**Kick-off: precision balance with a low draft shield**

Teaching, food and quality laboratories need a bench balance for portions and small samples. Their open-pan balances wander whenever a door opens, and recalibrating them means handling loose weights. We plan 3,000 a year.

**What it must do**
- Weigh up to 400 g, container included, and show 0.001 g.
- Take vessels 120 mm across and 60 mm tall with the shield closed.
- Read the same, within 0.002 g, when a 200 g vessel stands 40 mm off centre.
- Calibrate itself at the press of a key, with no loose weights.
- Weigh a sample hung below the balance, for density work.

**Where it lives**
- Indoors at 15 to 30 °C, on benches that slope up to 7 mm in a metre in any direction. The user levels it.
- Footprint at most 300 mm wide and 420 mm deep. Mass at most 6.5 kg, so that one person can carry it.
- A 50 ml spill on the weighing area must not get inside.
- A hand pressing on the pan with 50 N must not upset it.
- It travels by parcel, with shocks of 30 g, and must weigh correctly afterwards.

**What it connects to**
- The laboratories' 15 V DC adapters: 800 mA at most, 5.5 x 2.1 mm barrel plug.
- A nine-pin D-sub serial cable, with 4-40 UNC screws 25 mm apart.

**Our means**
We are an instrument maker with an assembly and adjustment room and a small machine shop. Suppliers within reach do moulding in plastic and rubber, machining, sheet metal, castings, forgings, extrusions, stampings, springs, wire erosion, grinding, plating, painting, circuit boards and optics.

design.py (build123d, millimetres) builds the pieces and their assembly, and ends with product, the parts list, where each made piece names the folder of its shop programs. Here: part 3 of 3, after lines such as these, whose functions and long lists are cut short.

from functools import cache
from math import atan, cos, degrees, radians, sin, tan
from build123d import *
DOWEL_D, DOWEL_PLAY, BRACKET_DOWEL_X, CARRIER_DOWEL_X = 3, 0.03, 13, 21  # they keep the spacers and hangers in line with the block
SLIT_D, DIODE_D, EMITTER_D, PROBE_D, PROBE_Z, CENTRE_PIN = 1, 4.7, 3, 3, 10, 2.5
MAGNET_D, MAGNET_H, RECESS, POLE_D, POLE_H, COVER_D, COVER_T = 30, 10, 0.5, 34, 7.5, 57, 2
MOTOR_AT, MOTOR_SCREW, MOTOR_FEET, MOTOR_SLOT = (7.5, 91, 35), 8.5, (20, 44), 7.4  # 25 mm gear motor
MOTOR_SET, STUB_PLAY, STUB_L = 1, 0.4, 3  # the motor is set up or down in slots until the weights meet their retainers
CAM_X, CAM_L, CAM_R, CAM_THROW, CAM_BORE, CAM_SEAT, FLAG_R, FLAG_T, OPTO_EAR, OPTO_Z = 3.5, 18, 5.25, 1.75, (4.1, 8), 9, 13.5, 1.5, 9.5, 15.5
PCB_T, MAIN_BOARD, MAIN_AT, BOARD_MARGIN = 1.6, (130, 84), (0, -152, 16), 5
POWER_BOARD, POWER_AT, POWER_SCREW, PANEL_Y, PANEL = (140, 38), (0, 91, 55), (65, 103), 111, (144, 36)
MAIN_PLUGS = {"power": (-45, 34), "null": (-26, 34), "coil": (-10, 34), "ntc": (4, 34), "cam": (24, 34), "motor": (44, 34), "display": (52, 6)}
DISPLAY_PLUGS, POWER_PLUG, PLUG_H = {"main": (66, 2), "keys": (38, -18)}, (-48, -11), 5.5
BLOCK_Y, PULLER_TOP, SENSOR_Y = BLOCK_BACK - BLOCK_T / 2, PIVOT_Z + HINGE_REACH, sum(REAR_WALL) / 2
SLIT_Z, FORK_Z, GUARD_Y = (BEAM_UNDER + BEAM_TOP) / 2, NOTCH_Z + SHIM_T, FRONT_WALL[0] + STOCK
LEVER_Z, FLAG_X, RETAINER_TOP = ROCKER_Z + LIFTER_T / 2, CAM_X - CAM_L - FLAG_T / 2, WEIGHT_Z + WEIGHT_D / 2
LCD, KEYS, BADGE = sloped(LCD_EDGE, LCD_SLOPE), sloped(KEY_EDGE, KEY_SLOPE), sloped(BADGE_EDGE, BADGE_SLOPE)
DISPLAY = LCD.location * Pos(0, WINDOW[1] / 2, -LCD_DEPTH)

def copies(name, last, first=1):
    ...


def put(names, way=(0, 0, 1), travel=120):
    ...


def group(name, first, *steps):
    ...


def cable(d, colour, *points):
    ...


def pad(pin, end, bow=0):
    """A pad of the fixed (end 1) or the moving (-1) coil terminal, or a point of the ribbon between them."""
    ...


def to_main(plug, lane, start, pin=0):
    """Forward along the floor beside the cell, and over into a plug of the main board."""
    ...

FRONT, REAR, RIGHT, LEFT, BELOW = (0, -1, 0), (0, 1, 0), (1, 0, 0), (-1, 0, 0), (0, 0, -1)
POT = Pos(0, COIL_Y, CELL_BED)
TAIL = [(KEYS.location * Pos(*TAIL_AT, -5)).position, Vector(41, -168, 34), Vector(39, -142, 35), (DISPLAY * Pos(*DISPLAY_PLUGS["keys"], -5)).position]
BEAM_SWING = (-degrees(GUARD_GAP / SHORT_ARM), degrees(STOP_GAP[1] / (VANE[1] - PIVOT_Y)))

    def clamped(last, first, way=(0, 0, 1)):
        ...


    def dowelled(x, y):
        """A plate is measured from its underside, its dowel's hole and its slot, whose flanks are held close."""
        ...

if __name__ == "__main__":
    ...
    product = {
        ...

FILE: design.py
        # Supply, display, keypad, null and cam sensors; then two leads each for motor, emitter, thermistor and coil.
        # The display's cable lies in a loop, so that it can be plugged in with the top case lifted.
        # The coil's wire is glued along the beam; two slack bronze ribbons, 0.3 x 0.02, take its current across the pivot's axis
        "cables": [cable(3.5, "grey", Vector(POWER_AT) + Vector(*POWER_PLUG, PCB_T + PLUG_H), (-50, 76, 69), (-50, 64, 60), (-50, 63, 24), (-51, 59, 17), *to_main("power", -57.5, 48)),
                   cable(4, "grey", Vector(MAIN_AT) + Vector(*MAIN_PLUGS["display"], PCB_T + PLUG_H), (51, -143, 31), (46, -131, 35), (8, -129, 36), (-2, -118, 38), (8, -107, 41), (54, -107, 43), (65, -118, 46),
                         (DISPLAY * Pos(*DISPLAY_PLUGS["main"], -PCB_T - PLUG_H)).position),
                   *[cable(1, "white", *[at + Vector(1.25 * pin, 0) for at in TAIL]) for pin in range(-4, 5)],
                   *[cable(0.6, "black", (-8, SENSOR_Y, SLIT_Z + pin), (-15, SENSOR_Y + 2, SLIT_Z + pin), (-18, 44 + pin, 52), (-30, 46 + pin, 36), (-49, 45 + pin, 32),
                           *to_main("null", -55 + 0.7 * pin, 36, 2 + 2 * pin)) for pin in (-1, 0, 1)],
                   cable(2, "black", (FLAG_X + 4, MOTOR_AT[1] - 3, OPTO_Z + 5), (-8, 80, 17), (5, 73, 16), (42, 73, 16), *to_main("cam", 54, 60)),
                   *[lead for pin, colour in ((-1, "red"), (1, "blue")) for lead in (
                       cable(1.2, colour, (MOTOR_AT[0] + 50, MOTOR_AT[1] + 5 * pin, MOTOR_AT[2]), (62, 88 + 3 * pin, 30), (57 + pin, 80, 18), *to_main("motor", 57.5 + pin, 66, pin)),
                       cable(0.6, colour, (8.5, SENSOR_Y + pin, SLIT_Z), (14, 39, 58 + pin), (14, 41, 47 + pin), (-14, 40.5, 44 + pin), (-30, 43, 33 + pin), (-49, 42 + pin, 31),
                             *to_main("null", -53 + pin / 2, 34, pin - 3)),
                       cable(0.6, colour, (POT * Pos(MAGNET_D, pin / 2, PROBE_Z)).position, (35 + pin, -2, 37), (37 + pin, -16, 32), (48 + pin / 2, -22, 31), *to_main("ntc", 51.5 + pin / 2, -30, pin)),
                       cable(0.2, colour, *[["beam", at] for at in ((-4 + pin / 2, -18.3, 51), (-3.5, -18.5, 57 + pin / 2), (-3.5, -36, 57 + pin / 2), (-5, -42, 55 + pin / 2), (pad(pin, 0)[0], -46.5, 54 - pin / 2), pad(pin, -1))]),
                       {**cable(0.1, colour, ["beam", pad(pin, -1)], ["beam", pad(pin, -0.5, 3)], pad(pin, 0.5, 3), pad(pin, 1)), "finish": "phosphor bronze"},
                       cable(0.6, colour, pad(pin, 1), (-11.5, -46.5, 64 + pin / 2), (-11.5, -27, 63 + pin / 2), (-20, -26, 58 + pin), (-44, -26, 34 + pin), (-48, -32, 29 + pin),
                             *to_main("coil", -52 + pin / 2, -44, pin)))]],
        "carries": [{"on": ["Pan-1"], "newtons": 4.5}],
        "tolerances": {"Carrier": dowelled(CARRIER_DOWEL_X, 0), "Pan bracket": dowelled(BRACKET_DOWEL_X, BLOCK_Y)},
        "spec": {"size": (358, 251, None), "grams": 5500, "volts": 15, "watts": 5},
        "order": [group("magnet", "Pot-1", put("Magnet-1"), put("Pole plate-1"), put("Thermistor-1", RIGHT)),
                  group("coil", "Coil former-1", {"put": ["Coil-1"], "in_place": "wound"}),
                  group("block", "Moving block-1", put(copies("Dowel", 2)), put("Puller-1", REAR), *clamped(22, 22, REAR)),
                  group("upper guide", "Guide-1", put(copies("Flexure", 4)), *clamped(4, 1)),
                  group("lower guide", "Guide-2", put(copies("Flexure", 8, 5), BELOW), *clamped(12, 9, BELOW)),
                  group("detector", "Sensor fork-1", put("Null sensor-1", LEFT), put("Emitter-1", RIGHT)), group("bracket", "Pan bracket-1", put(copies("Dowel", 4, 3))),
                  group("cell", "Chassis-1", put("@magnet"), put(copies("Pot screw", 2), BELOW), put("Beam stop-1"), put("Stop screw-1", BELOW),
                        put("Corner spring-1", LEFT), put("Corner spring-2", RIGHT), put(copies("Corner screw", 2)), put(copies("Corner nut", 2), BELOW),
                        put(copies("Fork shim", 2)), put("@detector"), put(copies("Fork screw", 2)),
                        put("@coil"), put("Coil beam-1", FRONT), put(copies("Flexure", 10, 9), FRONT), *clamped(20, 17, FRONT), put("Coil screw-1"),
                        put(copies("Coil terminal", 2) + copies("Block stop", 2), FRONT), put(copies("Guard screw", 2), FRONT),
                        put("@block", FRONT), put("@upper guide"), *clamped(8, 5), put("@lower guide", BELOW), *clamped(16, 13, BELOW), *clamped(21, 21, FRONT),
                        put("Magnet cover-1"), put(copies("Cover screw", 2))),
                  group("drive", ["Gear motor-1", "Motor shaft-1"], put("Cam-1", LEFT), put("Set screw-1", BELOW)),
                  group("rocker", "Lever-1", put(copies("Lifter", 2), BELOW), put(copies("Lever screw", 4))),
                  *[group(f"spring {k}", f"Spiral spring-{k}", put(f"Spacer-{k}"), put(f"Spacer screw-{k}", BELOW)) for k in range(1, 5)],
                  # The wheel is moulded round its stud, not pushed on
                  *[group(f"foot {k}", f"Foot stud-{k}", put(f"Levelling wheel-{k}", BELOW), put(f"Rear pad-{k}", BELOW)) for k in (1, 2)],
                  group("display", "Display board-1", put("LCD-1", LCD.z_dir), put("Display gasket-1", LCD.z_dir)),
                  group("sockets", "Power board-1", put("Serial socket-1"), put(copies("Board spacer", 2), BELOW), put("Back panel-1", REAR), put(copies("Jack screw", 2), REAR)),
                  group("top", "Top case-1", {"put": ["@display"], "path": [-5 * LCD.z_dir, (0, 0, -100)]}, put(copies("Board screw", 8, 5), -LCD.z_dir), put("Key board-1"), put("Key spacer-1"),
                        put(copies("Key dome", 8)), put("Key overlay-1"), put("Spirit level-1")),
                  group("shield", "Shield frame-1", put(copies("Post", 4)), put(copies("Post screw", 4), BELOW), put(copies("Pane", 4)), put("Shield frame-2"), put(copies("Post screw", 8, 5))),

                  {"put": ["Base-1"]}, put([*copies("Front pad", 2), "Blanking plug-1"], BELOW), put(["Motor bracket-1", "Cam sensor-1", *copies("Cable clip", 4)]),
                  put([*copies("Motor screw", 2), *copies("Sensor screw", 2)]), put("Return spring-1"), put("@rocker"), put("@drive"),
                  {"put": copies("Motor screw", 4, 3), "path": [(-8, 0, 0), (0, 0, 80)]},
                  put("Main board-1"), put(copies("Board screw", 4)),
                  put("@cell"), put(copies("Cell screw", 3) + copies("Shipping screw", 2), BELOW), put(copies("Shipping nut", 2), BELOW),
                  put("@bracket"), put(copies("Bracket screw", 2)), put(copies("Hanger", 2)), put(copies("Hanger screw", 4)),
                  put(copies("Weight", 2)), *[{"put": [f"Retainer-{k}"], "path": [(x, 0, 0), (0, 0, 100)]} for k, x in ((1, STUB_L), (2, -STUB_L))], put(copies("Retainer screw", 4)),
                  put("@sockets"), put(copies("Panel screw", 2)),  # once the motor's height is set
                  put("Carrier-1"), put(copies("Carrier screw", 2)), *[put(f"@spring {k}") for k in range(1, 5)], put(copies("Spiral screw", 12)),
                  put("@top"), put(copies("Case screw", 4), BELOW), put("@foot 1", BELOW), put("@foot 2", BELOW), put("Saddle-1"), put(copies("Saddle screw", 2)),
                  put(copies("Access plug", 2) + copies("Pan support", 4)), put("Pan-1"), put("@shield"), put("Lid-1"), put("Lid disc-1")],
        "show": [{"light": True, "seconds": 0.5}, {"move": {"cam": 360}, "seconds": 2, "steady": True}, {"move": {"lid": 70}, "seconds": 1.2},
                 {"move": {"pan": -0.3, "beam": BEAM_SWING[1]}, "seconds": 0.5}, {"move": {"beam": 0}, "seconds": 0.5}, {"move": {"lid": 0}, "seconds": 1.2}],
    }
